We hire out small robot vehicles to universities, schools and test events, where students bolt on their own sensors and computers. We need a four-wheel robot mobility chassis that survives careless users and goes out again after a short check.

1. Quantity 100 a year. Works cost is to be no more than 1,500 euro each, battery included.
2. It carries 8.2 kg of the hirer's equipment on a flat top of at least 120 × 120 mm. Hirers drill this top, so we must be able to replace it alone.
3. With two diagonally opposite wheels on 100 mm blocks, all four wheels still carry load and the top stays within 5° of level.
4. It passes over a 60 mm stone anywhere under it, fully loaded.
5. Standing on a flat floor it fits a van shelf bay 500 mm long, 600 mm wide and 400 mm high.
6. It weighs no more than 10 kg with its battery, so one person can lift it.
7. It drives at 0.5 m/s or more, and turns on the spot on rubber flooring (friction 1.0) at full payload.
8. It runs on 12 V and takes no more than 160 W at steady full pull. We charge it without opening it.
9. It survives a 100 mm drop off a kerb with its payload.
10. An emergency stop cuts drive power whatever the hirer's controller does. That controller sends radio-control pulses or serial commands and needs 5 V from the chassis.
11. Our bench can change a wheel, a drive or a damaged frame member with hand tools, without rewiring.
12. Use is indoors and on dry ground outdoors, with dust and grit.

The maker will be a general engineering firm with welding, machining, sheet metal and 3D printing in house. It has regular suppliers for castings, mouldings, heat treatment, coatings, circuit boards and catalogue parts.

## Design

## What the loads come to

The mass budget is 8.25 kg of chassis and 0.7 kg of battery, so 8.95 kg. With payload it is 17.15 kg, or 168 N: 42 N on each wheel. Three cases size the structure:

- **Rough driving:** 2 g carried by two wheels, 168 N each.
- **Turning on the spot:** the tyres scrub sideways.
- **The 100 mm drop:** I estimate 90 to 165 N m in the suspension's axle, still to be tested.

## Four wheels down, top level

| Layout | On 100 mm diagonal blocks | Verdict |
|---|---|---|
| Rigid frame | two wheels hang | fails |
| One swivelling cross-axle | the top follows the other axle; at the widest track, 600 − 82 = 518 mm, it tilts asin(100/518) = 11° | fails 5° |
| Sprung arms | ±50 mm of travel; at 10 kg empty, 24.5 N a wheel allows 0.49 N/mm, and the payload's 20 N sags it 41 mm | must stand 41 mm higher when empty |
| Two rockers, linked to turn oppositely | the top keeps their mean angle | chosen |

Each rocker carries a front and a rear wheel. The wheelbase is 269 mm, so the blocks turn each rocker asin(100/269) = 21.8°. Rubber-sleeved stops meet the box floor at 25°, which allows 114 mm.

A bevel differential could link the rockers, but it needs gears in the middle and a tube round the axle to each rocker. A plate pivoting on a mast, with a tie rod to each rear leg, needs neither. The mast costs some of the top.

The plate rolls 18° each way. The rods measure 147.3 mm between balls, and the level position wants 146.7 mm. At 98 mm from the axle that pitches the top only 0.3°.

On level ground the two rods carry equal forces. With the payload at the front edge, 106 mm ahead of the axle, at 2 g, each takes 161 × 106 / (2 × 98.8) = 86 N. At full tilt the rods slant: their levers about the axle shrink to about 90 mm, and those on the plate are 117 and 132 mm, so they take 101 and 89 N. The rod ends are rated at 6.8 kN.

## Turning without steering

Steered wheels would add four pivots for hirers to bend, so the chassis skids round. A short wheelbase and a wide track (458 mm) help: each wheel needs 168 × 134.6 / (4 × 229) = 24.7 N, or 2.2 N m on a 177.8 mm tyre.

Each wheel gets the same brushed 12 V gearmotor, 65.5:1. It is rated at 3.2 N m and 3.3 A. The controller holds steady pull to 3.0 A, which gives 2.8 N m; short peaks reach 3.5 N m at the drivers' 3.6 A limit. At 65 rpm the chassis does 0.61 m/s.

The gearmotor's shaft sits 9.5 mm off centre. Turned upward, the 52 mm gearhead would clear the ground by 88.9 − 9.5 − 26 = 53 mm, which fails. Turned downward it clears 72 mm, and about 66 mm with the rocker tilted and the tyre's foam pressed in by an estimated 5 mm.

## An axle that takes the kerb

One 12.66 mm axle is fixed in two blocks under the box. The wheel's middle is 165 mm outboard of the block, so a side's 84 N bends it by 13.9 N m. The drop decides the material (section modulus 199 mm³):

| Axle | Yields at | |
|---|---|---|
| Stainless 303, annealed, about 240 MPa | 48 N m | bends |
| Titanium grade 5 | 165 N m | 0.12 kg lighter, dearer, nothing in hand |
| Stainless 420 at 36 HRC, about 900 MPa | 180 N m | chosen; only 9% over my estimate, so open until the drop test |

Flanged bronze bushes in each rocker leave 0.05 mm on the axle. Acetal spacers and washers between set-screw collars leave 0.2 mm of end play.

## A frame that comes apart

A welded rocker would lose strength beside its seams, and one bent leg would scrap it. I use 31.75 mm square tube on solid elbows with 25 mm spigots, held by M5 screws. A split clamp with eight M3 screws grips each motor can.

## Making 100 a year

The cost aim rules out tooling for our own pieces. Rims and tyres come from the model-truck trade, and all four drives are alike.

| Pieces | Material | Process, and what it asks |
|---|---|---|
| Rocker tubes, legs | aluminium 6061-T6 | saw, mill; holes through both walls at once |
| Elbows, motor saddles and caps, stop lugs, axle blocks | 6061-T6 | mill; outlines reachable from few sides |
| Mast foot, post, neck and barrel, bearing spacer | 6061-T6 | turn; foot, post and neck also milled |
| Lid pillars | 6061-T6 | turn from hexagon bar |
| Axle, pivot shaft | stainless 420 | turn, harden, grind |
| Wheel adapters, rod studs, tie rods, small spacers | stainless 303 | turn; hexagon bar where a spanner or rim grips |
| Thrust spacers and washers | acetal | turn |
| Box, lid, battery straps | aluminium 5052-H32 | laser, with bends in box and straps; box and lid powder coated |
| Differential plate, floor plate | 6061-T6 | laser from one sheet; differential plate also drilled and reamed |
| Stop sleeves | natural rubber | cut from tube |
| Tyre inserts, battery pads | closed-cell foam | cut |
| Control board | FR4 | four layers, assembled |

Gearmotors, rims, tyres, bushes, collars, 608 bearings, rod ends, battery, connectors and screws are bought.

## Power, stop and leads

A 12 V, 5 Ah NiMH pack feeds the board through a 20 A fuse and the main switch. Four motors at 3.3 A would take 158 W and leave next to nothing for coils, so the controller holds them to 3.0 A in steady pull. They then take 144 W, and the logic about 1 W. The stop button opens the motor relay's coil and separately disables the drivers. A socket in the box's left wall charges the pack through a diode and its own fuse. Another takes the hirer's commands and gives 5 V.

Each motor's six-core lead runs outside the frame through clips, hangs in a slack loop at the pivot and ends in a screwed plug on the rear wall. Nothing is threaded through tubes.

## Building and servicing

1. Lay the floor plate in the box, hold the axle and its blocks under the floor and screw them on from inside, through the plate; fit sockets, mast, pillars and board.
2. Build the mast head with its plate and fix it to the post.
3. Build each rocker on the bench with its motors and leads, then slide it on between its collars.
4. Hang the tie rods.
5. Fit wheels, level the box and lock the jam nuts, plug in the leads and strap in the battery.
6. Slide the lid on and screw it down from below.

A wheel comes off with one nut. For a drive, take off its wheel and adapter, open the clamp and three clips, and pull its plug. The lid is slotted to its rear edge, so it lifts 16 mm and slides forward with the mast in place.

## Check against the brief

| Need | Verdict |
|---|---|
| 1. Cost | not costed, to be done from quotes before release; bought wheels, one drive type, the steel axle and no tooling serve it; brakes and stronger gearmotors add to it |
| 2. Payload and top | 8.2 kg met: at 2 g the lid sees 161 × 129 / 4 / 201 = 26 MPa of about 190; 143 × 134 mm flat ahead of the mast, of which only the front 96 mm has free headroom: missed for loads over 44 mm tall; lid replaceable |
| 3. Diagonal blocks | met: 114 mm; pitch change 0.3° |
| 4. Stone | to be tested: about 66 mm at full tilt, loaded, if the foam gives 5 mm as estimated |
| 5. Bay | met: 447 × 540 × 343 mm |
| 6. Mass | 8.95 kg so far, with floor plate and 8 mm gear shafts; brakes, the mast's stiffener and stronger gearheads may add 1.05 kg at most, still to be weighed |
| 7. Speed, turning | speed met: 0.61 m/s; turning to be tested: 2.8 N m steady against 2.2 calculated for a centred payload |
| 8. Power, charging | 12 V and charging met; about 145 W steady before the coils of relay and brakes, which leaves them 15 W; the 160 W is to be tested with the firmware; short peaks reach 175 W |
| 9. Drop | to be tested, once the mast's footing is stiffened, its screws and the pivot shaft are worked out and the supplier has confirmed the gear shafts |
| 10. Stop, commands | cutting drive power: circuit provided; to be tested with its firmware, which is still to be written; standing still after a stop: missed until the brakes are worked out; commands: socket and 5 V provided, pulses and serial to be tested with the same firmware |
| 11. Service | met, if spare rocker tubes are kept with their bushes pressed in |
| 12. Dust | to be tested: beyond the closed gearhead, the drives have no seals, and the box's corners are open; both need sealing if grit gets in |

Weak spots, all still open:

- **Gear shafts in the drop.** If the axle sees 165 N m, each wheel takes 500 N at 32 mm from the gearhead, about 640 MPa in a 6.35 mm shaft. This may yield before the axle, and a front wheel that lands first may take both wheels' 1,000 N. So the gearmotor has a hardened 8 mm shaft, which then sees 2 × 640 × (6.35 / 8)³ = 640 MPa, and about 720 where its flat begins. I ask for a yield point of at least 900 MPa; the supplier still has to confirm it, the price and the shaft's fit in the gearhead.
- **Gearhead bearings.** They carry the wheels alone. Loaded turns on grippy floors add 42 N sideways at the tyre, or 42 × 0.089 = 3.7 N m, and will wear them. The supplier must state their permitted side load and life; if these fall short, each wheel needs a bearing of its own.
- **Box floor in the drop.** If one side lands alone, the far axle block pulls on the floor with 1,000 × 175 / 108 = 1,600 N and the near one pushes with 1,000 × 283 / 108 = 2,600 N, which may bend 2 mm sheet alone. A 4.76 mm plate inside joins the screws of both blocks and carries the load to the floor's folds, 126 mm apart. The near fold takes 1,000 × 292 / 126 = 2,300 N, so the plate bends by 2,300 × 19 − 2,600 × 10 = 18,000 N mm at the near block's inner edge. There it is 28 mm wide and sees about 170 MPa, against a yield point of about 275. It weighs 47 g. The folds themselves are left to the drop test.
- **Mast in the drop.** If both front wheels land first with 1,000 N each, each rod pulls with 1,000 × 134.6 / 98 = 1,370 N. That is 47 mm behind the mast's middle, so its foot sees 2 × 1,370 × 0.047 = 129 N m. The 2 mm floor there needs a stiffener too, and the foot's screws and the pivot shaft must be worked out.
- **No brake.** After a stop the chassis coasts, and on a slope it can roll. Each motor needs a spring-applied brake that closes when the relay cuts the power; its room behind the encoder, clear of the leads at full tilt, has to be checked. The coils need two more cores in each lead and its plugs, and together with the relay's they must keep within the 15 W that motors and logic leave.
- **Run time.** Steady full pull empties the pack in 5 / 12.1 h, about 25 minutes. Charging at 0.5 A takes over 10 hours. The buyer must say whether that suits the hiring; if not, it needs a faster charger.
- **Headroom.** The mast head and its shaft overhang the rear 47 mm of the flat top, from 44 mm up. To free 120 mm the head must end 24 mm further back, unless the buyer, still to be asked, can do with less.
- **Motor drivers.** Their current limit and the ripple rating of the rail's capacitors must be checked before boards are ordered.

The model that follows doesn't have the brakes yet. They hold up its release, and so do the costing, the headroom, the mast's footing and pivot shaft, and the supplier's word on the gear shafts and bearings. After them come the tests that the table leaves open, and a stop on a slope at full payload; the loaded drop off a 100 mm kerb is also made onto one side.

design.py (build123d, millimetres) builds the pieces and their assembly, and ends with product, the parts list, where each made piece names the folder of its shop programs. Its other words: bodies: what moves as one, the first standing still; joins: how the copies of a body hold; joints: a tree, each at 0 in the pose drawn; holds_by: the pair that keeps a setting, or hand, or load; stops: copies that meet at the end of a range; loops: pins that close a linkage; rolls: how it runs on the floor; cables: drawn only; order: each copy with the way it comes from, and how far; show: about six seconds of the product at work; along: threaded on before the wire is fixed; carries: the load of its use; yearly: how many are made in a year; spec: the ratings, loads, sizes and flows of such a product; drives: what moves each axis; tools: tool points with their payload. Part 1 of 3:

FILE: design.py
"""X is forward, y to the left. Two rockers swing on one axle under the box; tie rods join them to a
plate on the mast, so that they turn equally and oppositely. Each wheel has its own gearmotor."""
import math

from build123d import *


# ---- Rockers
ROCKER_Y = 105  # middle plane to the middle of each rocker
TUBE, TUBE_WALL, TUBE_R = 31.75, 3.175, 1.5  # stock 1-1/4 x 1/8 in square tube
TUBE_L = 128
BIG_HOLE, BIG_PITCH = 15.875, 27  # the middle pair takes 5/8 in bushes
SCREW_HOLE, ROW_PITCH, ROW_SPAN = 5.3, 13.5, 14
ROWS = [ROW_PITCH * (k + 0.5) for k in range(3)]  # from a tube's end
TUBE_SCREWS = [(e * (TUBE_L / 2 - row), s * ROW_SPAN / 2) for e in (1, -1) for row in ROWS[:2] for s in (1, -1)]
BEND, ELBOW_ARM, ELBOW_R = 45, 14, 6.5  # the radius in the crook
SPIGOT, SPIGOT_L, SPIGOT_R, LEAD_IN = 25, 26, 1.5, 0.8  # it enters the raw tube even where the bore is 0.3 under size or has round corners
CORNER = TUBE_L / 2 + ELBOW_ARM  # axle to the bend
MOTOR_DOWN = 80  # bend to the motor's axis, along the leg
LEG_TOP = MOTOR_DOWN - ELBOW_ARM
LEG_SCREWS = [(s * ROW_SPAN / 2, LEG_TOP - row) for row in ROWS for s in (1, -1)]
ARM_SCREWS = [(ELBOW_ARM + row, s * ROW_SPAN / 2) for row in ROWS[:2] for s in (1, -1)]  # along an elbow's arm
STOP_X, STOP_DROP = TUBE_L / 2 - ROW_PITCH, 17.5  # a stop's toe, from the axle
STOP_D, STOP_SLEEVE_L, STOP_GRIP = 25, 15, 0.5  # its rubber sleeve, stretched on by STOP_GRIP
STOP_L, STOP_SEAT_D, STOP_TOE_D, STOP_ROOT_R = 38, 12, 14, 1
STOP_LIP, STOP_LEAD_IN = 3, 1.5  # the sleeve is stretched over the toe's end, and lies in a groove behind it
STOP_SEAT_Z = STOP_L - STOP_LIP - STOP_SLEEVE_L
STOP_FOOT, STOP_FOOT_T, STOP_FOOT_R = 26, 6, 3
STOP_SCREWS = [(s * ROW_PITCH / 2, s * ROW_SPAN / 2) for s in (1, -1)]
BREAK = 0.4  # edge break on turned pieces

# ---- Motor clamps
CLAMP_D, CLAMP_L, CLAMP_IN = 50.8, 63.5, 24  # CLAMP_IN: how far it reaches inboard of the leg's middle
CLAMP_GAP = 0.8  # left open, so that the screws squeeze the can
CLAMP_SCREW_X, CLAMP_PITCH, CLAMP_SEAT, CLAMP_NOTCH, CLAMP_HOLE = 22.8, 17, 5, 6, 3.2
CLAMP_SCREWS = [(s * CLAMP_SCREW_X, CLAMP_L / 2 - CLAMP_IN + (k - 1.5) * CLAMP_PITCH) for s in (1, -1) for k in range(4)]
SADDLE_TOP = LEG_TOP - SPIGOT_L - 1
RELIEF_W, RELIEF_Z = 6, 20  # beside the saddle's spigot, so that the leg seats on the round
SADDLE_SCREWS = LEG_SCREWS[-2:]
CORNER_FLAT, CORNER_CUT, CORNER_Z = 1, (2.4, 4), 22  # flats on the long edges of the saddle's spigot
CORNER_OUT = (SPIGOT - CORNER_FLAT) / math.sqrt(2) + CORNER_CUT[1] / 2
WINDOW_W, WINDOW_L = 28.5, 35
WINDOW_R = 2.5

# ---- Gearmotors, of the kind of a Pittman GM9000
CAN_D, CAN_PROUD = 40.1, 5
OUTLET_D, OUTLET_IN, OUTLET_R, OUTLET_L = 6.5, 1.5, 23, 7  # the lead leaves the rear cover opposite the shaft
BELL_D, BELL_L, GEARHEAD_D, GEARHEAD_L = 50.8, 15.5, 52, 37
SHAFT_OFF, SHAFT_D, SHAFT_FLAT, SHAFT_L, SHAFT_IN = 9.5, 8, 7, 14.5, 14
GEAR_FACE = ROCKER_Y - CLAMP_IN + CLAMP_L + BELL_L + GEARHEAD_L

# ---- Wheels: bought rims and 7 in tyres of model monster trucks
WHEEL_Y = 229
WHEEL_X = CORNER + MOTOR_DOWN * math.cos(math.radians(BEND))
WHEEL_DROP = MOTOR_DOWN * math.sin(math.radians(BEND)) + SHAFT_OFF
TYRE_D, TYRE_W, SHOULDER_R, SIDEWALL_R = 177.8, 82, 12, 12.5
TYRE_WALL, BEAD_W = 2, 3
INSERT_D, INSERT_BORE, INSERT_W = 170, 76, 50  # it presses on the tread and holds the beads out against the rim's lips
GROOVES, GROOVE_W, GROOVE_DEEP, CHEVRON, CENTRE_GROOVE = 40, 4.5, 2.5, 12, 1.2
RIM_W, RIM_D, RIM_BORE = 56, 81, 71.5
RIM_SEAT, RIM_LIP, LIP_DRAFT, DRAFT = 76.5, 2, 0.2, 0.6
SPOKES, SPOKE_W, SPOKE_TOP, SPOKE_T, RIB_T = 4, 12, -18.5, 3, 2.6
SPOKE_R, RIM_ROOT_R, RIM_LEDGE = 1.2, 0.7, 0.8  # rounded roots, and the ledge that they stand on
RIM_CLOCK = (0, 0, 0, 1)  # by how many flats each rim is turned on its hexagon
HUB_D, HUB_SEAT, HUB_WEB = 25, -15.5, 3  # from the wheel's middle plane
HEX, HEX_L, HEX_PLAY, HEX_CHAMFER = 17, 15, 0.2, 2  # the 17 mm hexagon of hobby wheels
PILOT_D, PILOT_L, WHEEL_STUD_L, ADAPTER_BORE_L, ADAPTER_SCREW_Z = 7.9, 2.5, 13, 13.5, 4.2

# ---- Axle
AXLE_NOMINAL, AXLE_PLAY, AXLE_L, AXLE_CHAMFER = 12.7, 0.04, 276, 0.8
AXLE_D = AXLE_NOMINAL - AXLE_PLAY
BUSH_L, BUSH_FLANGE, BUSH_FLANGE_T, BUSH_PRESS = 7.9, 25.4, 3.175, 0.05
BUSH_BORE = 12.75  # as sold; pressed in, it closes to 12.71 and leaves 0.05 on the axle
WASHER_D, WASHER_BORE, WASHER_T, END_PLAY = 27, 13, 1.6, 0.2
COLLAR_D, COLLAR_L = 25.4, 11.1
BLOCK_Y, BLOCK_L, BLOCK_W, BLOCK_FOOT, BLOCK_FOOT_T, BLOCK_R, BLOCK_PITCH = 54, 20, 20, 39, 6.5, 3.5, 28
INNER_SPACER_D = 19
INNER_SPACER_L = ROCKER_Y - TUBE / 2 - BUSH_FLANGE_T - END_PLAY / 2 - COLLAR_L - BLOCK_Y - BLOCK_L / 2

# ---- Box
BOX_X, BOX_L, BOX_W, BOX_H, BOX_Z = 13, 186, 134, 78, 18  # its middle and its underside, from the axle
SHEET, LID_T, LID_R = 2, 3, 2
BEND_R, CORNER_GAP, EAR_GAP = 2, 0.2, 1  # folded, with open corners
BOX_REAR, FLOOR, LID_Z = BOX_X - BOX_L / 2, BOX_Z + SHEET, BOX_Z + BOX_H - LID_T
PILLARS = [(x, s * 44) for x in (-36, 93) for s in (1, -1)]
PILLAR_AF, PILLAR_L, PILLAR_RECESS = 11, LID_Z - FLOOR, (7.8, 13)
PILLAR_STUB, PILLAR_STUB_L, PILLAR_HOLE = 8, 8, 8.4  # M8, through the floor
LID_STUD, LID_STUD_FLANGE, LID_STUD_THREAD = (6, 12), (7.5, 1), 9
LID_PLAY = 0.3  # round the mast, and beside the box's tongue, which fills the lid's slot
TONGUE_SHORT, TONGUE_RELIEF = 5, (2, 2)  # its horns end this far behind the mast's axis

# ---- Mast and differential
MAST_X, MAST_D, MAST_BORE, MAST_SEAM = -52, 28.575, 12, 120
FLATS_AF, FLATS_H, FLATS_Z, FLATS_GROOVE = 25.4, 6, BOX_Z + BOX_H + 0.5, (1, 0.6)
FOOT_D, FOOT_T, FOOT_BOSS, FOOT_H, FOOT_FLOOR, FOOT_PCD, FOOT_SCREW_Z = 47, 7, 34.6, 27, 4, 39, 17
MAST_SPIGOT, MAST_SPIGOT_L, MAST_SOCKET_L, NECK_HOLE, SLIP = 22, 11.5, 12, 6.6, 0.05
SPOT_D, SPOT_DEEP = 10, 1  # seats of the two cross screws
PIVOT_Z, BARREL_D, BARREL_L = 155, 30, 66
NECK_TIP = 6  # the neck's points end this far under the barrel's axis
BEARING_BORE, BEARING_D, BEARING_W, BEARING_RING = 8, 22, 7, 12.5  # 608
BARREL_BORE, BARREL_RELIEF = 13, (18, 1)
BEARING_SPAN = BARREL_L + 0.1  # the spacer is that much longer than the shoulders stand apart, so the nut never loads the balls
SPACER_D, SPACER_BORE, SPACER_L, PIVOT_COLLAR_D, PLATE_GAP = 11, 8.2, BEARING_SPAN - 2 * BEARING_W, 11.5, 1.5
PLATE_T, PLATE_UP, PLATE_DOWN, PLATE_APEX_R, PLATE_KEEL_R, PLATE_TIP_R = 4.76, 33, 33.5, 14, 40, 9.5
PIN_Y, SPARE_Y, PIN_DROP, PIN_HOLE = 133.35, 173, 18, 6.2
PLATE_X = MAST_X - BARREL_L / 2 - PLATE_GAP  # its front face
PIVOT_SEAT_D, BARREL_SEAT_D = BEARING_BORE + 0.006, BEARING_D - 0.012  # k5, N7
PIVOT_SEAT_L, PLATE_SEAT_L = PLATE_GAP + BARREL_L - 1, PLATE_T - 0.5  # from the plate's front face
PIVOT_FRONT_L, PIVOT_REAR_L = PIVOT_SEAT_L + 30, PLATE_T + 10.5
BALL_D, BALL_W, EYE_D, EYE_W, ROD_END_L, ROD_END_AF, ROD_END_THREAD = 12.7, 9, 18, 6.75, 30, 11, 12
ROD_D, ROD_IN, ROD_THREAD = 6, 10, 17
PIN_SPACER_D, BALL_SPACER_L, NUT_SPACER_L = 8, 3, 12
STUD_AF, STUD_HEX_L, STUD_OFF, STUD_IN, STUD_OUT = 10, 3, 10, 12, 8.5  # STUD_OFF: leg's face to the ball's centre
STUD_SEAT = STUD_OFF - BALL_W / 2
STUD_TIP = STUD_SEAT + BALL_W + STUD_OUT

# ---- Inside the box
BATTERY_X, BATTERY, PAD, PAD_SQUEEZE = 62, (46, 115, 46), (44, 110, 5), 1.5
END_PAD, END_PAD_Z = (36, 32, 10), 46  # squeezed by a quarter between the pack's ends and the walls
BATTERY_TABS = [(-12, y) for y in (-42, -50)]  # plus, minus
STRAP_Y, STRAP_W, STRAP_T, STRAP_FOOT, STRAP_SCREW, STRAP_PLAY = 24, 20, SHEET, 13.5, 8, 0.2
STRAP_HALF = BATTERY[0] / 2 + STRAP_PLAY + STRAP_T
STRAP_H = PAD[2] - PAD_SQUEEZE + BATTERY[2] + STRAP_T
STRAP_SCREWS = [(BATTERY_X + a * (STRAP_HALF + STRAP_SCREW), b * STRAP_Y) for a in (1, -1) for b in (1, -1)]
BOARD_X, BOARD, BOARD_R, BOARD_HOLE, STANDOFF_L = -3, (52, 100, 1.6), 2, 3.2, 10
BOARD_HOLES = [(a * 22, b * 46) for a in (1, -1) for b in (1, -1)]
MOTOR_HEADERS = [(-20, 22 * (k - 1.5)) for k in range(4)]  # on the board: right front, right rear, left rear, left front
PANEL_HEADER, POWER_HEADERS = (20, 29), [(20.5, -33), (20.5, -15)]  # the battery's, and the one for fuse and main switch
HEADER_H, PLUG_H = 9.9, 17.6
XT60, XT60_PITCH, XT60_HOLE, XT60_NOSE = (15.6, 8.2, 16), 7.2, 4.5, 8
MOTOR_SOCKETS = [(24, 66), (24, 38), (52, 38), (52, 66)]  # y and z on the rear wall, in the headers' order
STOP_BUTTON, FUSE_HOLDER = (-28, 68), (-54, 40)  # y and z on the rear wall
COMMAND_SOCKET, CHARGE_SOCKET, MAIN_SWITCH = (27, 80), (27, 60), (-3, 72)  # x and z on the left wall
PANEL_HOLE, SMALL_PANEL_HOLE, SWITCH_CUT = 16.2, 12.2, (28.7, 22)  # GX16 and 16 mm button; M12 sockets; 31 x 25 rocker
CLIP_X, CLIP_Y, CLIP_D, CLIP_T, CLIP_REACH = -62, 26, 10, 1.2, 13
PIVOT_CLIP_Y = -9  # from the middle of a rocker's tube, on its underside
LEG_CLIP_D, LEG_CLIP_W, LEG_CLIP_T, LEG_CLIP_LINER, LEG_CLIP_BEND, LEG_CLIP_HOLE = 5, 12, 0.8, 1.5, 1.5, 5.3  # a rubber-lined P-clip, as sold
LEG_CLIP_HX, LEG_CLIP_END, LEG_CLIP_RUN, LEG_CLIP_ARC, LEG_CLIP_WIDE, LEG_CLIP_SEAT = 11.5, 17.5, 3.62, 272, 14.4, 1.8
M4_HOLE, CLINCH_HOLE, STANDOFF_HOLE = 4.5, 5.4, 4.2  # for M4 screws, M4 clinch nuts and M3 clinch standoffs
CABLE_D = 4.5
M6_WASHER_T = 1.6
FLOOR_PLATE_L, FLOOR_PLATE_WAIST, FLOOR_PLATE_NOTCH, FLOOR_PLATE_R = 125, 28, 98, 2  # from fold to fold; its notches clear the board's standoffs and solder joints

UP = (Align.CENTER, Align.CENTER, Align.MIN)
DOWN = (Align.CENTER, Align.CENTER, Align.MAX)
ALONG_X, ALONG_Y = Rot(0, 90, 0), Rot(-90, 0, 0)  # turn a piece's z to +x, to +y
FLIP = Rot(180, 0, 0)


def root(f, low, high):
    """Where f passes through zero between low and high."""
    for _ in range(40):
        middle = (low + high) / 2
        low, high = (middle, high) if f(middle) * f(low) > 0 else (low, middle)
    return low


# ---- Places
# A rocker swings 25 degrees from level, until one of its two rubber sleeves meets the floor of the box beside the wall.
TWIST = root(lambda a: STOP_X * math.sin(math.radians(a)) - STOP_DROP * math.cos(math.radians(a)) + STOP_D / 2 - BOX_Z, 0, 45)
AXLE_Z = TYRE_D / 2 + WHEEL_X * math.sin(math.radians(TWIST)) + WHEEL_DROP * math.cos(math.radians(TWIST))
BODY = Pos(0, 0, AXLE_Z)
SIDES = (-1, 1)  # right, left
CORNERS = [(-1, 1), (-1, -1), (1, -1), (1, 1)]  # (side, end): right front, right rear, left rear, left front


def swung(side):
    """A rocker's own axes, on the axle: x toward its front wheel."""
    return BODY * Rot(0, -side * TWIST, 0)


def rocker(side):
    """The middle of a rocker's tube, with y outboard."""
    return swung(side) * Rot(0, 0, 90 - 90 * side) * Pos(0, ROCKER_Y, 0)


def clamp(side, end):
    """On a motor's axis in the middle of its leg: z up the leg, y outboard."""
    return rocker(side) * Pos(side * end * CORNER, 0, 0) * Rot(0, side * end * (BEND - 90), 0) * Pos(0, 0, -MOTOR_DOWN)


def wheel(side, end, y=WHEEL_Y):
    """On a wheel's axis at y from the middle plane, with z outboard and y downward."""
    return rocker(side) * Pos(side * end * WHEEL_X, y - ROCKER_Y, -WHEEL_DROP) * ALONG_Y


def stud(side):
    """The upper first hole in the outer face of a rear leg, with z outboard."""
    return clamp(side, -1) * Pos(-side * ROW_SPAN / 2, TUBE / 2, LEG_TOP - ROWS[0]) * ALONG_Y


def plate(roll):
    """The pivot on the plate's front face: x to the left, y up, z forward."""
    return BODY * Pos(PLATE_X, 0, PIVOT_Z) * Rot(roll, 0, 0) * Plane.YZ.location


def upper_ball(side, roll):
    return plate(roll) * Pos(side * PIN_Y, -PIN_DROP, -PLATE_T - BALL_SPACER_L - BALL_W / 2)


def lower_ball(side):
    return stud(side) * Pos(0, 0, STUD_OFF)


def span(side, roll):
    return (upper_ball(side, roll).position - lower_ball(side).position).length


ROLL = root(lambda a: span(-1, a) - span(1, a), -30, 0)  # the plate's angle with two equal rods
PLATE = plate(ROLL)
ROD_SPAN = span(1, ROLL)
ROD_L = ROD_SPAN - 2 * (ROD_END_L - ROD_IN)


def rod_end(ball, other):
    """A rod end on that ball: its shank points at the other ball, its eye lies square to the pin."""
    out = (ball.position - other.position).normalized()
    return Plane(ball.position, x_dir=Plane(ball).z_dir.cross(out), z_dir=out).location


ROD_ENDS = [rod_end(a, b) for s in SIDES for a, b in ((upper_ball(s, ROLL), lower_ball(s)), (lower_ball(s), upper_ball(s, ROLL)))]
MAST = BODY * Pos(MAST_X, 0, 0)
BARREL = MAST * Pos(-BARREL_L / 2, 0, PIVOT_Z) * ALONG_X
BOARD_AT = BODY * Pos(BOARD_X, 0, BOX_Z + STANDOFF_L)
BATTERY_AT = BODY * Pos(BATTERY_X, 0, FLOOR + PAD[2] - PAD_SQUEEZE)
FOOT_SCREWS = [(a * FOOT_PCD / math.sqrt(8), b * FOOT_PCD / math.sqrt(8)) for a in (1, -1) for b in (1, -1)]
BLOCK_SCREWS = [(k * BLOCK_PITCH / 2, s * BLOCK_Y) for s in SIDES for k in (1, -1)]
CLIP_SCREWS = [(CLIP_X, s * (CLIP_Y + CLIP_REACH)) for s in SIDES]


def rear_wall(y, z):
    """On the outside of the rear wall, with z outward and y up."""
    return BODY * Plane((BOX_REAR, y, z), x_dir=(0, -1, 0), z_dir=(-1, 0, 0)).location


def left_wall(x, z):
    return BODY * Plane((x, BOX_W / 2, z), x_dir=(-1, 0, 0), z_dir=(0, 1, 0)).location


def on_board(x, y):
    """A connector's place: its long side lies across the chassis."""
    return BOARD_AT * Pos(x, y, BOARD[2]) * Rot(0, 0, 90)


def axle_stack(side, way, out):
    """On the axle, that far outside a rocker's outer (way 1) or inner (way -1) face; z points away from the tube."""
    return BODY * Pos(0, side * (ROCKER_Y + way * (TUBE / 2 + out)), 0) * Rot(-90 * side * way, 0, 0)


def leg_hole(side, end, top, row):
    """A hole in a leg's inner face, toward its top side (1) or its crook (-1), with z inboard."""
    return clamp(side, end) * Pos(top * side * end * ROW_SPAN / 2, -TUBE / 2, LEG_TOP - ROWS[row]) * Rot(90, 0, 0)


def leg_clip(side, end):
    """Under the leg's first screw, with its loop below."""
    return Plane(leg_hole(side, end, -1, 0).position, x_dir=Plane(rocker(side)).z_dir, z_dir=(0, -side, 0)).location * Pos(-LEG_CLIP_HX, 0, 0)


def frame_screws(side, end):
    """A diagonal pair into the elbow, of which the first also holds the cable's clip, and two side by side into the saddle."""
    return [leg_hole(side, end, -1, 0) * Pos(0, 0, LEG_CLIP_SEAT), *[leg_hole(side, end, top, row) for top, row in ((1, 1), (1, 2), (-1, 2))]]


def elbow_at(side, end):
    return swung(side) * Pos(end * CORNER, side * ROCKER_Y) * Rot(0, 0, 90 - 90 * end) * Rot(90, 0, 0)


def stop_lug(side, end):
    """On the tube's inner face, in the middle of the four holes at one end: y up, z inboard."""
    return rocker(side) * Pos(side * end * STOP_X, -TUBE / 2, 0) * Rot(90, 0, 0)


def motor(side, end):
    """On a motor's axis in the middle of its leg, with z outboard and y toward its shaft."""
    return wheel(side, end, ROCKER_Y) * Pos(0, -SHAFT_OFF, 0)


SOCKETS = [rear_wall(*p) for p in MOTOR_SOCKETS] + [left_wall(*COMMAND_SOCKET)]
COLLARS = [axle_stack(s, w, BUSH_FLANGE_T + END_PLAY / 2 + t) for s in SIDES for w, t in ((-1, INNER_SPACER_L), (1, WASHER_T))]
CLIPS = [BODY * Pos(CLIP_X, s * CLIP_Y, BOX_Z) * Rot(0, 0, 90 * s) * FLIP for s in SIDES] + [rocker(s) * Pos(0, PIVOT_CLIP_Y, -TUBE / 2) * FLIP for s in SIDES]


# ---- Rocker pieces
def make_rocker_tube():
    with BuildPart() as tube:
        with BuildSketch(Plane.YZ):
            RectangleRounded(TUBE, TUBE, TUBE_R)
            Rectangle(TUBE - 2 * TUBE_WALL, TUBE - 2 * TUBE_WALL, mode=Mode.SUBTRACT)
        extrude(amount=TUBE_L / 2, both=True)
        for plane in (Plane.XY, Plane.XZ):
            with BuildSketch(plane):
                with GridLocations(BIG_PITCH, 0, 3, 1):
                    Circle(BIG_HOLE / 2)
                with Locations(*TUBE_SCREWS):
                    Circle(SCREW_HOLE / 2)
            extrude(amount=TUBE, both=True, mode=Mode.SUBTRACT)
        with Locations((CLIP_REACH, PIVOT_CLIP_Y)):
            Cylinder(2, TUBE, align=DOWN, mode=Mode.SUBTRACT)  # M4, for the cables' clip
    return tube.part


ARMS = [Rot(0, 0, a) for a in (180, -BEND)]


def knee(reach):
    """The elbow's side view, with both arms that long."""
    mitre = TUBE / 2 * math.tan(math.radians(BEND / 2))
    with BuildSketch() as outline:
        tip = [(ARMS[1] * Pos(reach, s * TUBE / 2)).position for s in (-1, 1)]
        Polygon((-reach, TUBE / 2), (-reach, -TUBE / 2), (-mitre, -TUBE / 2), *tip, (mitre, TUBE / 2), align=None)
        fillet(outline.vertices().sort_by_distance((-mitre, -TUBE / 2))[0], ELBOW_R)
    return outline.sketch


def make_elbow():
    """Its origin is the bend; one spigot points along -x, the other down the leg."""
    outline = knee(ELBOW_ARM)
    with BuildPart() as elbow:
        extrude(outline, TUBE / 2, both=True)
        fillet([e for k in (0, -1) for e in elbow.edges().group_by(Axis.Z)[k] if e.length < TUBE - 1], TUBE_R)  # its edges run on from the tubes'
        for arm in ARMS:
            shoulder = Plane(arm * Plane.YZ.offset(ELBOW_ARM).location)
            with BuildSketch(shoulder):
                RectangleRounded(SPIGOT, SPIGOT, SPIGOT_R)
            extrude(amount=SPIGOT_L)
            chamfer(elbow.faces().sort_by(Axis((0, 0, 0), shoulder.z_dir))[-1].edges(), LEAD_IN)
            with Locations(arm), Locations(*ARM_SCREWS):
                Cylinder(2.5, TUBE, mode=Mode.SUBTRACT)  # M5
    return elbow.part


def make_leg():
    """Its origin is the motor's axis, round which its lower end is coped."""
    with BuildPart() as leg:
        with BuildSketch():
            RectangleRounded(TUBE, TUBE, TUBE_R)
            Rectangle(TUBE - 2 * TUBE_WALL, TUBE - 2 * TUBE_WALL, mode=Mode.SUBTRACT)
        extrude(amount=LEG_TOP)
        with BuildSketch(Plane.XZ):
            Circle(CLAMP_D / 2)
            with Locations(*LEG_SCREWS):
                Circle(SCREW_HOLE / 2)
        extrude(amount=TUBE, both=True, mode=Mode.SUBTRACT)
    return leg.part


def half_shell(hole):
    """Half of a motor clamp, above the motor's axis, with its eight screw holes and their notches."""
    with BuildPart() as shell:
        with BuildSketch(Plane.XZ.offset(CLAMP_IN)):
            Circle(CLAMP_D / 2)
            Circle(CAN_D / 2, mode=Mode.SUBTRACT)
        extrude(amount=-CLAMP_L)
        split(bisect_by=Plane.XY.offset(CLAMP_GAP / 2))
        with Locations(*CLAMP_SCREWS):
            Cylinder(hole / 2, CLAMP_D, mode=Mode.SUBTRACT)
            with Locations((0, 0, CLAMP_SEAT)):
                Cylinder(CLAMP_NOTCH / 2, CLAMP_D, align=UP, mode=Mode.SUBTRACT)
    return shell.part


def make_motor_saddle():
    shell = half_shell(3)  # M3
    with BuildPart() as saddle:
        Box(SPIGOT, SPIGOT, SADDLE_TOP, align=UP)
        chamfer(saddle.edges().group_by(Axis.Z)[-1], LEAD_IN)
        Cylinder(CAN_D / 2, CLAMP_L, rotation=(90, 0, 0), mode=Mode.SUBTRACT)
        add(shell)
        with BuildSketch(Plane.XY.offset(RELIEF_Z)), GridLocations(SPIGOT + RELIEF_W, 0, 2, 1):
            SlotCenterToCenter(SPIGOT, RELIEF_W, rotation=90)
        extrude(amount=SADDLE_TOP, mode=Mode.SUBTRACT)
        with BuildSketch(Plane.XZ), Locations(*SADDLE_SCREWS):
            Circle(2.5)  # M5
        extrude(amount=SPIGOT / 2, both=True, mode=Mode.SUBTRACT)
        with BuildSketch(Plane.XY.offset(CORNER_Z)), PolarLocations(CORNER_OUT, 4, start_angle=45):
            SlotCenterToCenter(*CORNER_CUT, rotation=90)
        extrude(amount=SADDLE_TOP, mode=Mode.SUBTRACT)
    return saddle.part


def make_motor_cap():
    shell = half_shell(CLAMP_HOLE)
    with BuildPart() as cap:
        add(shell)
        with BuildSketch():
            RectangleRounded(WINDOW_W, WINDOW_L, WINDOW_R)
        extrude(amount=CLAMP_D, mode=Mode.SUBTRACT)
    return cap.part


def sleeve(outside, bore, length, edge=BREAK):
    with BuildPart() as ring:
        Cylinder(outside / 2, length, align=UP)
        if edge:
            chamfer(ring.edges().filter_by(GeomType.CIRCLE), edge)
        Hole(bore / 2)
    return ring.part


def stop_foot():
    """It covers the tube's four holes and narrows to the toe."""
    heel = STOP_TOE_D / 2 + 2 * STOP_ROOT_R
    half = [(STOP_FOOT / 2, STOP_FOOT / 2), (STOP_FOOT / 2, -STOP_FOOT / 2), (heel - STOP_FOOT_R, -STOP_DROP - heel)]
    with BuildSketch() as foot:
        Polygon(*[(-x, y) for x, y in half], *reversed(half), align=None)
        fillet(foot.vertices(), STOP_FOOT_R)
    return foot.sketch


def make_stop_lug():
    """At 2 g with full payload its toe takes 470 N, which is 15 N m at the foot; two screws hold the foot down to 45 N m."""
    foot = stop_foot()
    with BuildPart() as lug:
        extrude(foot, STOP_FOOT_T)
        with Locations((0, -STOP_DROP)):
            Cylinder(STOP_TOE_D / 2, STOP_L, align=UP)
        fillet(lug.edges().group_by(Axis.Z)[2].sort_by(SortBy.LENGTH)[-1], STOP_ROOT_R)
        chamfer(lug.edges().group_by(Axis.Z)[-1], STOP_LEAD_IN)
        with BuildSketch(Plane.XY.offset(STOP_SEAT_Z)):
            with Locations((0, -STOP_DROP)):
                Circle(STOP_TOE_D / 2)
                Circle(STOP_SEAT_D / 2, mode=Mode.SUBTRACT)
        extrude(amount=STOP_SLEEVE_L, mode=Mode.SUBTRACT)
        with Locations(*STOP_SCREWS):
            Hole(SCREW_HOLE / 2)
    return lug.part


def make_stop_sleeve():
    return sleeve(STOP_D, STOP_SEAT_D - STOP_GRIP, STOP_SLEEVE_L, 0)


# ---- Axle pieces
def make_axle():
    with BuildPart() as axle:
        Cylinder(AXLE_D / 2, AXLE_L)
        chamfer(axle.edges().filter_by(GeomType.CIRCLE), AXLE_CHAMFER)
    return axle.part


def block_outline(corner=BLOCK_R):
    with BuildSketch() as outline:
        Circle(BLOCK_W / 2)
        Rectangle(BLOCK_W, BOX_Z, align=(Align.CENTER, Align.MIN))
        with Locations((0, BOX_Z)):
            Rectangle(BLOCK_FOOT, BLOCK_FOOT_T, align=(Align.CENTER, Align.MAX))
        fillet([outline.vertices().sort_by_distance((s * BLOCK_W / 2, BOX_Z - BLOCK_FOOT_T))[0] for s in SIDES], corner)
    return outline.sketch


def make_axle_block():
    outline = block_outline()
    with BuildPart() as block:
        with BuildSketch(Plane.XZ):
            add(outline)
            Circle(AXLE_NOMINAL / 2, mode=Mode.SUBTRACT)
        extrude(amount=BLOCK_L / 2, both=True)
        chamfer(block.edges().filter_by(GeomType.CIRCLE).filter_by(lambda e: abs(2 * e.radius - AXLE_NOMINAL) < 0.01), BREAK)
        with GridLocations(BLOCK_PITCH, 0, 2, 1):
            Cylinder(2.5, BOX_Z, align=UP, mode=Mode.SUBTRACT)  # M5, for the box
        Cylinder(2, BOX_Z, align=UP, mode=Mode.SUBTRACT)  # M4 set screw
    return block.part


def make_thrust_spacer():
    return sleeve(INNER_SPACER_D, WASHER_BORE, INNER_SPACER_L)


def make_thrust_washer():
    return sleeve(WASHER_D, WASHER_BORE, WASHER_T, 0)


# ---- Wheel pieces
def make_wheel_adapter():
    with BuildPart() as adapter:
        with BuildSketch():
            RegularPolygon(HEX / 2, 6, major_radius=False)
        extrude(amount=HEX_L)
        with BuildSketch(Plane.XZ):  # takes the corners off at both ends
            Polygon((0, 0), (HEX / 2 - BREAK, 0), (HEX / 2 - BREAK + HEX_CHAMFER, HEX_CHAMFER), (HEX / 2 - BREAK + HEX_CHAMFER, HEX_L - HEX_CHAMFER), (HEX / 2 - BREAK, HEX_L), (0, HEX_L), align=None)
        revolve(axis=Axis.Z, mode=Mode.INTERSECT)
        for d, length, edge in ((PILOT_D, PILOT_L, BREAK), (6, WHEEL_STUD_L, LEAD_IN)):  # pilot, M6 stud
            Cylinder(d / 2, HEX_L + length, align=UP)
            chamfer(adapter.edges().group_by(Axis.Z)[-1], edge)
        Cylinder(SHAFT_D / 2, ADAPTER_BORE_L, align=UP, mode=Mode.SUBTRACT)
        with Locations((0, 0, ADAPTER_SCREW_Z)):
            Cylinder(2.5, HEX, rotation=(-90, 0, 0), align=UP, mode=Mode.SUBTRACT)  # M5 set screw
    return adapter.part


def make_rim():
    """z is outboard, from the wheel's middle plane. The spokes are channels, open to the inboard side."""
    half, hub_top, slope = RIM_W / 2, HUB_SEAT + HUB_WEB, math.tan(math.radians(DRAFT))
    dish, inboard = RIM_BORE / 2 - slope * (half - SPOKE_TOP), Plane.XY.offset(-half)
    lip = [(RIM_SEAT / 2, half - RIM_LIP), (RIM_D / 2, half - RIM_LIP + LIP_DRAFT), (RIM_D / 2, half)]
    roots = [(dish, SPOKE_TOP), (HUB_D / 2 - RIM_LEDGE, SPOKE_TOP)]
    with BuildPart() as rim:
        with BuildSketch(Plane.XZ) as section:
            Polygon((0, -half), *[(r, -z) for r, z in reversed(lip)], *lip, (RIM_BORE / 2, half), *roots, (HUB_D / 2 - RIM_LEDGE - 0.2, hub_top), (0, hub_top), align=None)
            fillet([section.vertices().sort_by_distance(p)[0] for p in roots], RIM_ROOT_R)
        revolve(axis=Axis.Z)
        with BuildSketch(inboard) as windows:
            Circle(dish - RIM_LEDGE)
            Circle(HUB_D / 2, mode=Mode.SUBTRACT)
            with PolarLocations(0, SPOKES):
                Rectangle(RIM_D, SPOKE_W, align=(Align.MIN, Align.CENTER), mode=Mode.SUBTRACT)
            fillet(windows.vertices(), SPOKE_R)
        extrude(amount=half, taper=DRAFT, mode=Mode.SUBTRACT)
        with BuildSketch(inboard), PolarLocations((HUB_D / 2 + dish) / 2, SPOKES):
            RectangleRounded(dish - HUB_D / 2, SPOKE_W - 2 * RIB_T, SPOKE_R)
        extrude(amount=half + SPOKE_TOP - SPOKE_T, taper=DRAFT, mode=Mode.SUBTRACT)
        fillet(rim.edges().filter_by_position(Axis.Z, SPOKE_TOP - SPOKE_T - 0.01, SPOKE_TOP - SPOKE_T + 0.01).filter_by(lambda e: e.bounding_box().size.Z < 0.01), RIM_ROOT_R)
        with BuildSketch(Plane.XY.offset(HUB_SEAT)):
            RegularPolygon((HEX + HEX_PLAY) / 2, 6, major_radius=False)
        extrude(amount=-half, taper=-DRAFT, mode=Mode.SUBTRACT)
        Hole((PILOT_D + HEX_PLAY) / 2)
    return rim.part


def tyre_room():
    """The section of the hollow in the tyre; x is the radius."""
    side, tread = TYRE_W / 2 - TYRE_WALL, TYRE_D / 2 - GROOVE_DEEP - TYRE_WALL
    bead, wall = RIM_W / 2 - RIM_LIP - BEAD_W, RIM_D / 2 + TYRE_WALL
    half = [(RIM_SEAT / 2, bead), (wall, bead), (wall, side), (tread, side)]
    with BuildSketch() as room:
        Polygon(*[(r, -z) for r, z in half], *reversed(half), align=None)
        fillet(room.vertices().group_by(Axis.X)[-1], SHOULDER_R - TYRE_WALL - 1)
        fillet([room.vertices().sort_by_distance((wall, s * side))[0] for s in (1, -1)], SIDEWALL_R - TYRE_WALL)
    return room.sketch


def make_tyre():
    room = tyre_room()
    half = [(RIM_SEAT / 2, RIM_W / 2 - RIM_LIP), (RIM_D / 2, RIM_W / 2 - RIM_LIP + LIP_DRAFT), (RIM_D / 2, TYRE_W / 2), (TYRE_D / 2, TYRE_W / 2)]
    with BuildPart() as tyre:
        with BuildSketch(Plane.XZ) as section:
            Polygon(*[(r, -z) for r, z in half], *reversed(half), align=None)
            fillet(section.vertices().group_by(Axis.X)[-1], SHOULDER_R)
            fillet([section.vertices().sort_by_distance((RIM_D / 2, s * TYRE_W / 2))[0] for s in (1, -1)], SIDEWALL_R)
            add(room, mode=Mode.SUBTRACT)
            with Locations((TYRE_D / 2, 0)):
                Rectangle(2 * GROOVE_DEEP + 0.4, CENTRE_GROOVE, mode=Mode.SUBTRACT)
        revolve(axis=Axis.Z)
        run, grooves = TYRE_W / 2 - 4, []
        slant = run / 2 * math.tan(math.radians(CHEVRON))
        for s in (1, -1):  # the two rows of grooves form staggered chevrons
            with BuildSketch(Plane.YZ.offset(TYRE_D / 2), mode=Mode.PRIVATE) as mouth:
                Polygon((slant - GROOVE_W / 2, 0), (slant + GROOVE_W / 2, 0), (GROOVE_W / 2 - slant, s * run), (-GROOVE_W / 2 - slant, s * run), align=None)
            grooves.append(Rot(0, 0, (0.5 + s / 4) * 360 / GROOVES) * extrude(mouth.sketch, GROOVE_DEEP, dir=(-1, 0, 0), mode=Mode.PRIVATE))
        with PolarLocations(0, GROOVES):
            add(grooves, mode=Mode.SUBTRACT)
    return tyre.part


def make_foam_insert():
    """Firm closed-cell foam, which gives 5 mm under a wheel's 42 N; the open-cell foam of model trucks would go flat."""
    with BuildPart() as foam:
        Cylinder(INSERT_D / 2, INSERT_W)
        Hole(INSERT_BORE / 2)
    return foam.part


# ---- Box pieces
BOX_FLOOR_HOLES = [  # (x, y, diameter)
    *[(x, y, SCREW_HOLE) for x, y in BLOCK_SCREWS],
    *[(0, s * BLOCK_Y, M4_HOLE) for s in SIDES],  # the axle's set screws are reached through these
    *[(x, y, PILLAR_HOLE) for x, y in PILLARS],
    *[(MAST_X + x, y, M4_HOLE) for x, y in FOOT_SCREWS],
    *[(x, y, CLINCH_HOLE) for x, y in STRAP_SCREWS + CLIP_SCREWS],
    *[(BOARD_X + x, y, STANDOFF_HOLE) for x, y in BOARD_HOLES],
]
BOX_REAR_HOLES = [*[(*p, PANEL_HOLE) for p in (*MOTOR_SOCKETS, STOP_BUTTON)], (*FUSE_HOLDER, SMALL_PANEL_HOLE)]
BOX_LEFT_HOLES = [(*COMMAND_SOCKET, PANEL_HOLE), (*CHARGE_SOCKET, SMALL_PANEL_HOLE)]
MAST_HOLE, TONGUE_W, BOX_TOP = MAST_D + 2 * LID_PLAY, MAST_D, BOX_Z + BOX_H


def channel(width):
    """The section of the floor with two walls folded up."""
    with BuildSketch() as section:
        for inset, mode in ((0, Mode.ADD), (SHEET, Mode.SUBTRACT)):
            with Locations((0, BOX_Z + inset)):
                RectangleRounded(width - 2 * inset, 2 * BOX_H, BEND_R + SHEET - inset, align=(Align.CENTER, Align.MIN), mode=mode)
        with Locations((0, LID_Z)):
            Rectangle(2 * width, 2 * BOX_H, align=(Align.CENTER, Align.MIN), mode=Mode.SUBTRACT)
    return section.sketch


def make_box():
    """In the axle's coordinates. The long walls lap over the ends of the short ones."""
    fold, along, across = BEND_R + SHEET, channel(BOX_L), channel(BOX_W)
    ear_z = BOX_Z + fold + EAR_GAP
    with BuildPart() as box:
        with BuildSketch(Plane.YZ.offset(BOX_X)):
            add(across)
        extrude(amount=BOX_L / 2 - fold, both=True)
        with BuildSketch(Plane.XZ), Locations((BOX_X, 0)):
            add(along)
        extrude(amount=BOX_W / 2 - fold, both=True)
        with BuildSketch(Plane.XY.offset(ear_z)), Locations((BOX_X, 0)):
            with GridLocations(0, BOX_W - SHEET, 1, 2):
                Rectangle(BOX_L, SHEET)
            with GridLocations(BOX_L - SHEET, 0, 2, 1):
                Rectangle(SHEET, BOX_W - 2 * (SHEET + CORNER_GAP))
        extrude(amount=LID_Z - ear_z)
        with BuildSketch(Plane.XZ) as tongue:  # folded in from the rear wall, flush with the lid
            inner, outer, tip = (BOX_REAR + SHEET, BOX_TOP - SHEET), (BOX_REAR, BOX_TOP), MAST_X - TONGUE_SHORT
            Polygon((BOX_REAR, ear_z), (inner[0], ear_z), inner, (tip, inner[1]), (tip, BOX_TOP), outer, align=None)
            for corner, r in ((inner, BEND_R), (outer, fold)):
                fillet(tongue.vertices().sort_by_distance(corner)[0], r)
        extrude(amount=TONGUE_W / 2, both=True)
        with Locations((MAST_X, 0, LID_Z)):
            Cylinder(MAST_HOLE / 2, 2 * LID_T, align=UP, mode=Mode.SUBTRACT)
        with BuildSketch(Plane.YZ.offset(BOX_REAR)), Locations((0, LID_Z)), GridLocations(TONGUE_W + TONGUE_RELIEF[0], 0, 2, 1):
            Rectangle(*TONGUE_RELIEF, align=(Align.CENTER, Align.MAX))
        extrude(amount=SHEET, mode=Mode.SUBTRACT)
        for plane, holes in ((Plane.XY.offset(BOX_Z), BOX_FLOOR_HOLES), (Plane.YZ.offset(BOX_REAR), BOX_REAR_HOLES), (Plane.XZ.offset(-BOX_W / 2), BOX_LEFT_HOLES)):
            with BuildSketch(plane):
                for u, v, d in holes:
                    with Locations((u, v)):
                        Circle(d / 2)
            extrude(amount=SHEET, mode=Mode.SUBTRACT)
        with BuildSketch(Plane.XZ.offset(-BOX_W / 2)), Locations(MAIN_SWITCH):
            Rectangle(*SWITCH_CUT)
        extrude(amount=SHEET, mode=Mode.SUBTRACT)
    return box.part


def make_floor_plate():
    """It lies on the box's floor under the heads of the block screws, and is cut from the differential plate's sheet."""
    with BuildPart() as stiffener:
        with BuildSketch() as outline:
            Rectangle(BLOCK_FOOT, FLOOR_PLATE_L)
            with GridLocations(BLOCK_FOOT, 0, 2, 1):
                Rectangle(BLOCK_FOOT - FLOOR_PLATE_WAIST, FLOOR_PLATE_NOTCH, mode=Mode.SUBTRACT)
            fillet(outline.vertices(), FLOOR_PLATE_R)
            with Locations(*BLOCK_SCREWS):
                Circle(SCREW_HOLE / 2, mode=Mode.SUBTRACT)
            with Locations(*[(0, s * BLOCK_Y) for s in SIDES]):  # for the axle's set screws
                Circle(M4_HOLE / 2, mode=Mode.SUBTRACT)
        extrude(amount=PLATE_T)
    return stiffener.part


def make_lid():
    """It lifts off its pillars and slides forward off the mast."""
    with BuildPart() as lid:
        with BuildSketch():
            with Locations((BOX_X, 0)):
                RectangleRounded(BOX_L, BOX_W, LID_R)
            SlotCenterPoint((BOX_REAR, 0), (MAST_X, 0), MAST_HOLE, mode=Mode.SUBTRACT)  # open to the rear
        extrude(amount=LID_T)
    return lid.part


def make_lid_pillar():
    """It stays in the box and guides a long screw up into the lid's stud."""
    with BuildPart() as pillar:
        with BuildSketch():
            RegularPolygon(PILLAR_AF / 2, 6, major_radius=False)
        extrude(amount=PILLAR_L)
        Cylinder(PILLAR_STUB / 2, PILLAR_STUB_L, align=DOWN)  # M8
        chamfer(pillar.edges().group_by(Axis.Z)[0], LEAD_IN)
        with Locations(Plane.XY.offset(PILLAR_L)):  # the recess centres the stud by its flange
            CounterBoreHole(M4_HOLE / 2, PILLAR_RECESS[0] / 2, PILLAR_RECESS[1])
        chamfer(pillar.edges().group_by(Axis.Z)[-1].filter_by(GeomType.CIRCLE), BREAK)
    return pillar.part


def make_battery_strap():
    with BuildPart() as strap:
        with BuildSketch(Plane.XZ) as section:
            toe, inner = STRAP_HALF + STRAP_FOOT, STRAP_HALF - STRAP_T
            half = [(inner, STRAP_H - STRAP_T), (inner, 0), (toe, 0), (toe, STRAP_T), (STRAP_HALF, STRAP_T), (STRAP_HALF, STRAP_H)]
            Polygon(*half, *[(-x, z) for x, z in reversed(half)], align=None)
            for k, r in ((0, STRAP_T), (1, 2 * STRAP_T), (4, STRAP_T), (5, 2 * STRAP_T)):
                fillet([section.vertices().sort_by_distance((s * half[k][0], half[k][1]))[0] for s in (1, -1)], r)
        extrude(amount=STRAP_W / 2, both=True)
        with GridLocations(2 * (STRAP_HALF + STRAP_SCREW), 0, 2, 1):
            Hole(M4_HOLE / 2)
    return strap.part


def foam_pad(length, width, thickness):
    with BuildPart() as pad:
        with BuildSketch():
            RectangleRounded(length, width, 3)
        extrude(amount=thickness)
    return pad.part


def make_battery_pad():
    return foam_pad(*PAD)


def make_battery_end_pad():
    return foam_pad(*END_PAD)


def make_control_board():
    with BuildPart() as board:
        with BuildSketch():
            RectangleRounded(*BOARD[:2], BOARD_R)
            with Locations(*BOARD_HOLES):
                Circle(BOARD_HOLE / 2, mode=Mode.SUBTRACT)
            with Locations(*POWER_HEADERS), GridLocations(0, XT60_PITCH, 1, 2):
                Circle(XT60_HOLE / 2, mode=Mode.SUBTRACT)
        extrude(amount=BOARD[2])
    return board.part


# ---- Mast and differential pieces
def make_mast_foot():
    with BuildPart() as foot:
        Cylinder(FOOT_D / 2, FOOT_T, align=UP)
        Cylinder(FOOT_BOSS / 2, FOOT_H, align=UP)
        with Locations((0, 0, FOOT_FLOOR)):
            Cylinder((MAST_D + SLIP) / 2, FOOT_H, align=UP, mode=Mode.SUBTRACT)
        chamfer(foot.edges().group_by(Axis.Z)[-1], BREAK)
        Hole(MAST_SPIGOT / 2)
        with Locations(*FOOT_SCREWS):
            Cylinder(2, FOOT_T, align=UP, mode=Mode.SUBTRACT)  # M4
        with Locations(Plane((SPOT_DEEP - FOOT_BOSS / 2, 0, FOOT_SCREW_Z), z_dir=(-1, 0, 0))):
            Cylinder(SPOT_D / 2, SPOT_D, align=UP, mode=Mode.SUBTRACT)
            Cylinder(SCREW_HOLE / 2, SPOT_D, align=DOWN, mode=Mode.SUBTRACT)
    return foot.part


POST_Z = FLOOR + FOOT_FLOOR
POST_SCREWS = [(FLOOR + FOOT_SCREW_Z, (-1, 0, 0)), (MAST_SEAM + MAST_SOCKET_L / 2, (0, 1, 0))]  # height and way; the upper one faces left, clear of the plate


def make_mast_post():
    """Heights are from the axle."""
    with BuildPart() as post:
        with Locations((0, 0, POST_Z)):
            Cylinder(MAST_D / 2, MAST_SEAM - POST_Z, align=UP)
        chamfer(post.edges().filter_by(GeomType.CIRCLE), BREAK)
        with Locations((0, 0, MAST_SEAM)):
            Cylinder((MAST_SPIGOT - SLIP) / 2, MAST_SPIGOT_L, align=UP)
        chamfer(post.edges().group_by(Axis.Z)[-1], LEAD_IN)
        with BuildSketch(Plane.XZ), Locations((MAST_D / 2, FLATS_Z + FLATS_H)):  # the groove above the flats
            Rectangle(2 * FLATS_GROOVE[1], FLATS_GROOVE[0], align=(Align.CENTER, Align.MIN))
        revolve(axis=Axis.Z, mode=Mode.SUBTRACT)
        with BuildSketch(Plane.XY.offset(FLATS_Z)):  # spanner flats, just above the lid
            Circle(MAST_D)
            RegularPolygon(FLATS_AF / 2, 6, major_radius=False, mode=Mode.SUBTRACT)
        extrude(amount=FLATS_H, mode=Mode.SUBTRACT)
        Cylinder(MAST_BORE / 2, 2 * MAST_SEAM, align=UP, mode=Mode.SUBTRACT)
        with Locations(*[Plane((0, 0, z), z_dir=out) for z, out in POST_SCREWS]):
            Cylinder(2.5, MAST_D, align=UP, mode=Mode.SUBTRACT)  # M5
    return post.part


def make_mast_neck():
    rise = PIVOT_Z - MAST_SEAM
    with BuildPart() as neck:
        Cylinder(MAST_D / 2, rise - NECK_TIP, align=UP)
        Cylinder(MAST_SPIGOT / 2, MAST_SOCKET_L, align=UP, mode=Mode.SUBTRACT)
        chamfer(neck.edges().group_by(Axis.Z)[0], BREAK)
        Hole(NECK_HOLE / 2)
        with Locations((0, 0, rise)):
            Cylinder(BARREL_D / 2, BARREL_L, rotation=(0, 90, 0), mode=Mode.SUBTRACT)
        with Locations(Plane((0, 0, MAST_SOCKET_L / 2), z_dir=POST_SCREWS[1][1]).offset(MAST_D / 2 - SPOT_DEEP)):
            Cylinder(SPOT_D / 2, SPOT_D, align=UP, mode=Mode.SUBTRACT)
            Cylinder(SCREW_HOLE / 2, SPOT_D, align=DOWN, mode=Mode.SUBTRACT)
    return neck.part


def make_mast_barrel():
    """z runs forward from its rear face; the neck's screw comes from +x."""
    with BuildPart() as barrel:
        Cylinder(BARREL_D / 2, BARREL_L, align=UP)
        with Locations(Plane.XY.offset(BARREL_L), Plane(origin=(0, 0, 0), z_dir=(0, 0, -1))):
            CounterBoreHole(BARREL_RELIEF[0] / 2, BARREL_SEAT_D / 2, BEARING_W, BEARING_W + BARREL_RELIEF[1])
        chamfer([e for k in (0, -1) for e in barrel.edges().group_by(Axis.Z)[k]], BREAK)
        Hole(BARREL_BORE / 2)
        with Locations((0, 0, BARREL_L / 2)):
            Cylinder(3, BARREL_D, rotation=(0, 90, 0), align=UP, mode=Mode.SUBTRACT)  # M6
    return barrel.part


def make_pivot_shaft():
    """z runs forward from the plate's front face. Both ends are M6: one nut clamps the plate to the collar, the other the bearings."""
    with BuildPart() as shaft:
        Cylinder(PIVOT_COLLAR_D / 2, PLATE_GAP, align=UP)
        for d, length, side, edge in ((PIVOT_SEAT_D, PIVOT_SEAT_L, UP, BREAK), (BEARING_BORE - SLIP, PLATE_SEAT_L, DOWN, BREAK), (6, PIVOT_FRONT_L, UP, LEAD_IN), (6, PIVOT_REAR_L, DOWN, LEAD_IN)):
            Cylinder(d / 2, length, align=side)
            chamfer(shaft.edges().group_by(Axis.Z)[-1 if side == UP else 0], edge)
    return shaft.part


def make_bearing_spacer():
    return sleeve(SPACER_D, SPACER_BORE, SPACER_L)


PLATE_HOLES = [(s * y, -PIN_DROP) for s in SIDES for y in (PIN_Y, SPARE_Y)]
PLATE_LOBES = [(SPARE_Y, -PIN_DROP, PLATE_TIP_R), (0, PLATE_UP - PLATE_APEX_R, PLATE_APEX_R), (-SPARE_Y, -PIN_DROP, PLATE_TIP_R), (0, PLATE_KEEL_R - PLATE_DOWN, PLATE_KEEL_R)]


def plate_edges():
    """The four straight edges, anticlockwise, each tangent to two of the plate's round corners."""
    edges = []
    for (x0, y0, r0), (x1, y1, r1) in zip(PLATE_LOBES, PLATE_LOBES[1:] + PLATE_LOBES[:1]):
        out = math.atan2(y1 - y0, x1 - x0) - math.acos((r0 - r1) / math.hypot(x1 - x0, y1 - y0))
        edges.append([(x + r * math.cos(out), y + r * math.sin(out)) for x, y, r in ((x0, y0, r0), (x1, y1, r1))])
    return edges


def make_differential_plate():
    """The pivot is its origin, and its front face lies on z = 0."""
    edges = plate_edges()
    with BuildPart() as beam:
        with BuildSketch():
            with BuildLine():
                for before, edge, lobe in zip(edges[-1:] + edges, edges, PLATE_LOBES):
                    RadiusArc(before[1], edge[0], -lobe[2])
                    Line(*edge)
            make_face()
            Circle(BEARING_BORE / 2, mode=Mode.SUBTRACT)
            with Locations(*PLATE_HOLES):
                Circle(PIN_HOLE / 2, mode=Mode.SUBTRACT)
        extrude(amount=-PLATE_T)
    return beam.part


def make_tie_rod():
    with BuildPart() as rod:
        Cylinder(ROD_D / 2, ROD_L, align=UP)  # M6 at both ends
        chamfer(rod.edges().filter_by(GeomType.CIRCLE), LEAD_IN)
    return rod.part


def make_rod_stud():
    """M5 into the leg, M6 through the ball; z = 0 is the leg's face."""
    with BuildPart() as pin:
        with BuildSketch():
            RegularPolygon(STUD_AF / 2, 6, major_radius=False)
        extrude(amount=STUD_HEX_L)
        Cylinder(PIN_SPACER_D / 2, STUD_SEAT, align=UP)
        Cylinder(3, STUD_TIP, align=UP)
        Cylinder(2.5, STUD_IN, align=DOWN)
        chamfer([e for k in (0, -1) for e in pin.edges().group_by(Axis.Z)[k]], LEAD_IN)
    return pin.part


def make_ball_spacer():
    return sleeve(PIN_SPACER_D, PIN_HOLE, BALL_SPACER_L, 0)


def make_nut_spacer():
    return sleeve(PIN_SPACER_D, PIN_HOLE, NUT_SPACER_L, 0)


# ---- Bought parts
def make_screw(d, length, head_d, head_h, key, button=False):
    """A socket cap screw (ISO 4762) or button head screw (ISO 7380)."""
    with BuildPart() as screw:
        if button:
            with BuildSketch(Plane.XZ):
                with BuildLine():
                    Polyline((head_d / 5, head_h), (0, head_h), (0, 0), (head_d / 2, 0), (head_d / 2, 0.15 * head_h))
                    RadiusArc((head_d / 2, 0.15 * head_h), (head_d / 5, head_h), -0.6 * head_d)
                make_face()
            revolve(axis=Axis.Z)
        else:
            Cylinder(head_d / 2, head_h, align=UP)
            chamfer(screw.edges().group_by(Axis.Z)[-1], d / 10)
        Cylinder(d / 2, length, align=DOWN)
        chamfer(screw.edges().group_by(Axis.Z)[0], d / 10)
        with BuildSketch(Plane.XY.offset(head_h)):
            RegularPolygon(key / 2, 6, major_radius=False)
        extrude(amount=-0.6 * head_h, mode=Mode.SUBTRACT)
    return screw.part


def make_set_screw(d, length):
    with BuildPart() as screw:
        Cylinder(d / 2, length, align=DOWN)
        chamfer(screw.edges().group_by(Axis.Z)[0], 0.12 * d)
        with BuildSketch():
            RegularPolygon(d / 4, 6, major_radius=False)
        extrude(amount=-2, mode=Mode.SUBTRACT)
    return screw.part


def make_nut(bore, flats, height, crown=0):
    """A hexagon nut; with a crown it has a nylon insert."""
    with BuildPart() as nut:
        with BuildSketch():
            RegularPolygon(flats / 2, 6, major_radius=False)
        extrude(amount=height)
        Cone(flats / 2 + 1.7 * height, flats / 2 - 0.1, height, align=UP, mode=Mode.INTERSECT)
        if crown:
            with Locations((0, 0, height)):
                Cone(0.47 * flats, 0.4 * flats, crown, align=UP)
        Hole(bore / 2)
    return nut.part


def make_clinch_nut():
    with BuildPart() as nut:
        Cylinder(7.9 / 2, 2, align=UP)
        Cylinder(CLINCH_HOLE / 2, 0.9, align=DOWN)
        Hole(2)
    return nut.part

def make_weld_stud():
    with BuildPart() as pin:
        for d, length in (LID_STUD_FLANGE, LID_STUD):
            Cylinder(d / 2, length, align=UP)
        chamfer(pin.edges().group_by(Axis.Z)[-1], BREAK)
        with Locations((0, 0, LID_STUD[1])):
            Hole(2, LID_STUD_THREAD)  # M4
    return pin.part


def make_bush():
    with BuildPart() as bush:
        Cylinder(BUSH_FLANGE / 2, BUSH_FLANGE_T, align=UP)
        Cylinder((BIG_HOLE + BUSH_PRESS) / 2, BUSH_L - BUSH_FLANGE_T, align=DOWN)
        Hole(BUSH_BORE / 2)
        chamfer([e for k in (0, -1) for e in bush.edges().group_by(Axis.Z)[k]], BREAK)
    return bush.part


def make_collar():
    with BuildPart() as collar:
        Cylinder(COLLAR_D / 2, COLLAR_L, align=UP)
        Hole(AXLE_NOMINAL / 2)
        chamfer(collar.edges().filter_by(GeomType.CIRCLE), LEAD_IN)
        with Locations((0, 0, COLLAR_L / 2)):
            Cylinder(3, COLLAR_D, rotation=(0, -90, 0), align=UP, mode=Mode.SUBTRACT)  # M6
    return collar.part


def make_bearing_outer():
    with BuildPart() as ring:
        Cylinder(BEARING_D / 2, BEARING_W, align=UP)
        with Locations((0, 0, 0), (0, 0, BEARING_W)):
            Cylinder(BEARING_D / 2 - 1.5, 0.6, mode=Mode.SUBTRACT)  # the seals lie a little below the rings
        Hole(BEARING_RING / 2 + 0.05)
    return ring.part


def make_rod_end():
    """The ball's centre is its origin; the eye lies square to y and the shank points down."""
    with BuildPart() as body:
        Cylinder(EYE_D / 2, EYE_W, rotation=(90, 0, 0))
        fillet(body.edges().filter_by(GeomType.CIRCLE), 1)
        with Locations((0, 0, -EYE_D / 2 + 1.5)):
            Cone(ROD_END_AF / 2 - 0.5, EYE_W / 2, 6.5, align=DOWN)
        with BuildSketch(Plane.XY.offset(-ROD_END_L)):
            RegularPolygon(ROD_END_AF / 2, 6, major_radius=False)
        extrude(amount=ROD_END_L - EYE_D / 2 - 5)
        with Locations((0, 0, -ROD_END_L)):
            Cylinder(ROD_D / 2, ROD_END_THREAD, align=UP, mode=Mode.SUBTRACT)
        Sphere(BALL_D / 2 + 0.03, mode=Mode.SUBTRACT)
    return body.part


def make_rod_end_ball():
    with BuildPart() as ball:
        Sphere(BALL_D / 2)
        Box(BALL_D + 1, BALL_D + 1, BALL_W, mode=Mode.INTERSECT)
        Hole(3.01)
    return ball.part


def make_motor_can():
    """With the encoder under its rear cover, where the lead leaves."""
    with BuildPart() as can:
        with Locations((0, 0, -CLAMP_IN - CAN_PROUD)):
            Cylinder(CAN_D / 2, CLAMP_L + CAN_PROUD, align=UP)
        chamfer(can.edges().group_by(Axis.Z)[0], 0.5)
        with Locations((0, -OUTLET_R, OUTLET_IN - CLAMP_IN - CAN_PROUD)):
            Cylinder(OUTLET_D / 2, OUTLET_L, rotation=(-90, 0, 0), align=UP)
    return can.part


def make_motor_end_bell():
    with BuildPart() as bell:
        Cylinder(BELL_D / 2, BELL_L, align=UP)
        chamfer(bell.edges().group_by(Axis.Z)[0], 0.5)
    return bell.part


def make_gearhead():
    """Its origin is where the shaft leaves its face."""
    with BuildPart() as head:
        with Locations((0, -SHAFT_OFF)):
            Cylinder(GEARHEAD_D / 2, GEARHEAD_L, align=DOWN)
            fillet(head.edges().group_by(Axis.Z)[-1], 1)
            with PolarLocations(19, 4, start_angle=45):
                Cylinder(2.4, 6, align=DOWN, mode=Mode.SUBTRACT)  # its #10-32 face holes stay empty
        Cylinder(SHAFT_D, 1, align=UP)
        Cylinder(SHAFT_D / 2 + 0.02, 2 * SHAFT_IN, mode=Mode.SUBTRACT)
    return head.part


def make_output_shaft():
    with BuildPart() as shaft:
        with Locations((0, 0, 0.1 - SHAFT_IN)):
            Cylinder(SHAFT_D / 2 - 0.01, SHAFT_IN + SHAFT_L - 0.1, align=UP)
        chamfer(shaft.edges().group_by(Axis.Z)[-1], BREAK)
        with Locations((0, SHAFT_FLAT - SHAFT_D / 2, 2)):
            Box(SHAFT_D, SHAFT_D, SHAFT_L, align=(Align.CENTER, Align.MIN, Align.MIN), mode=Mode.SUBTRACT)
    return shaft.part
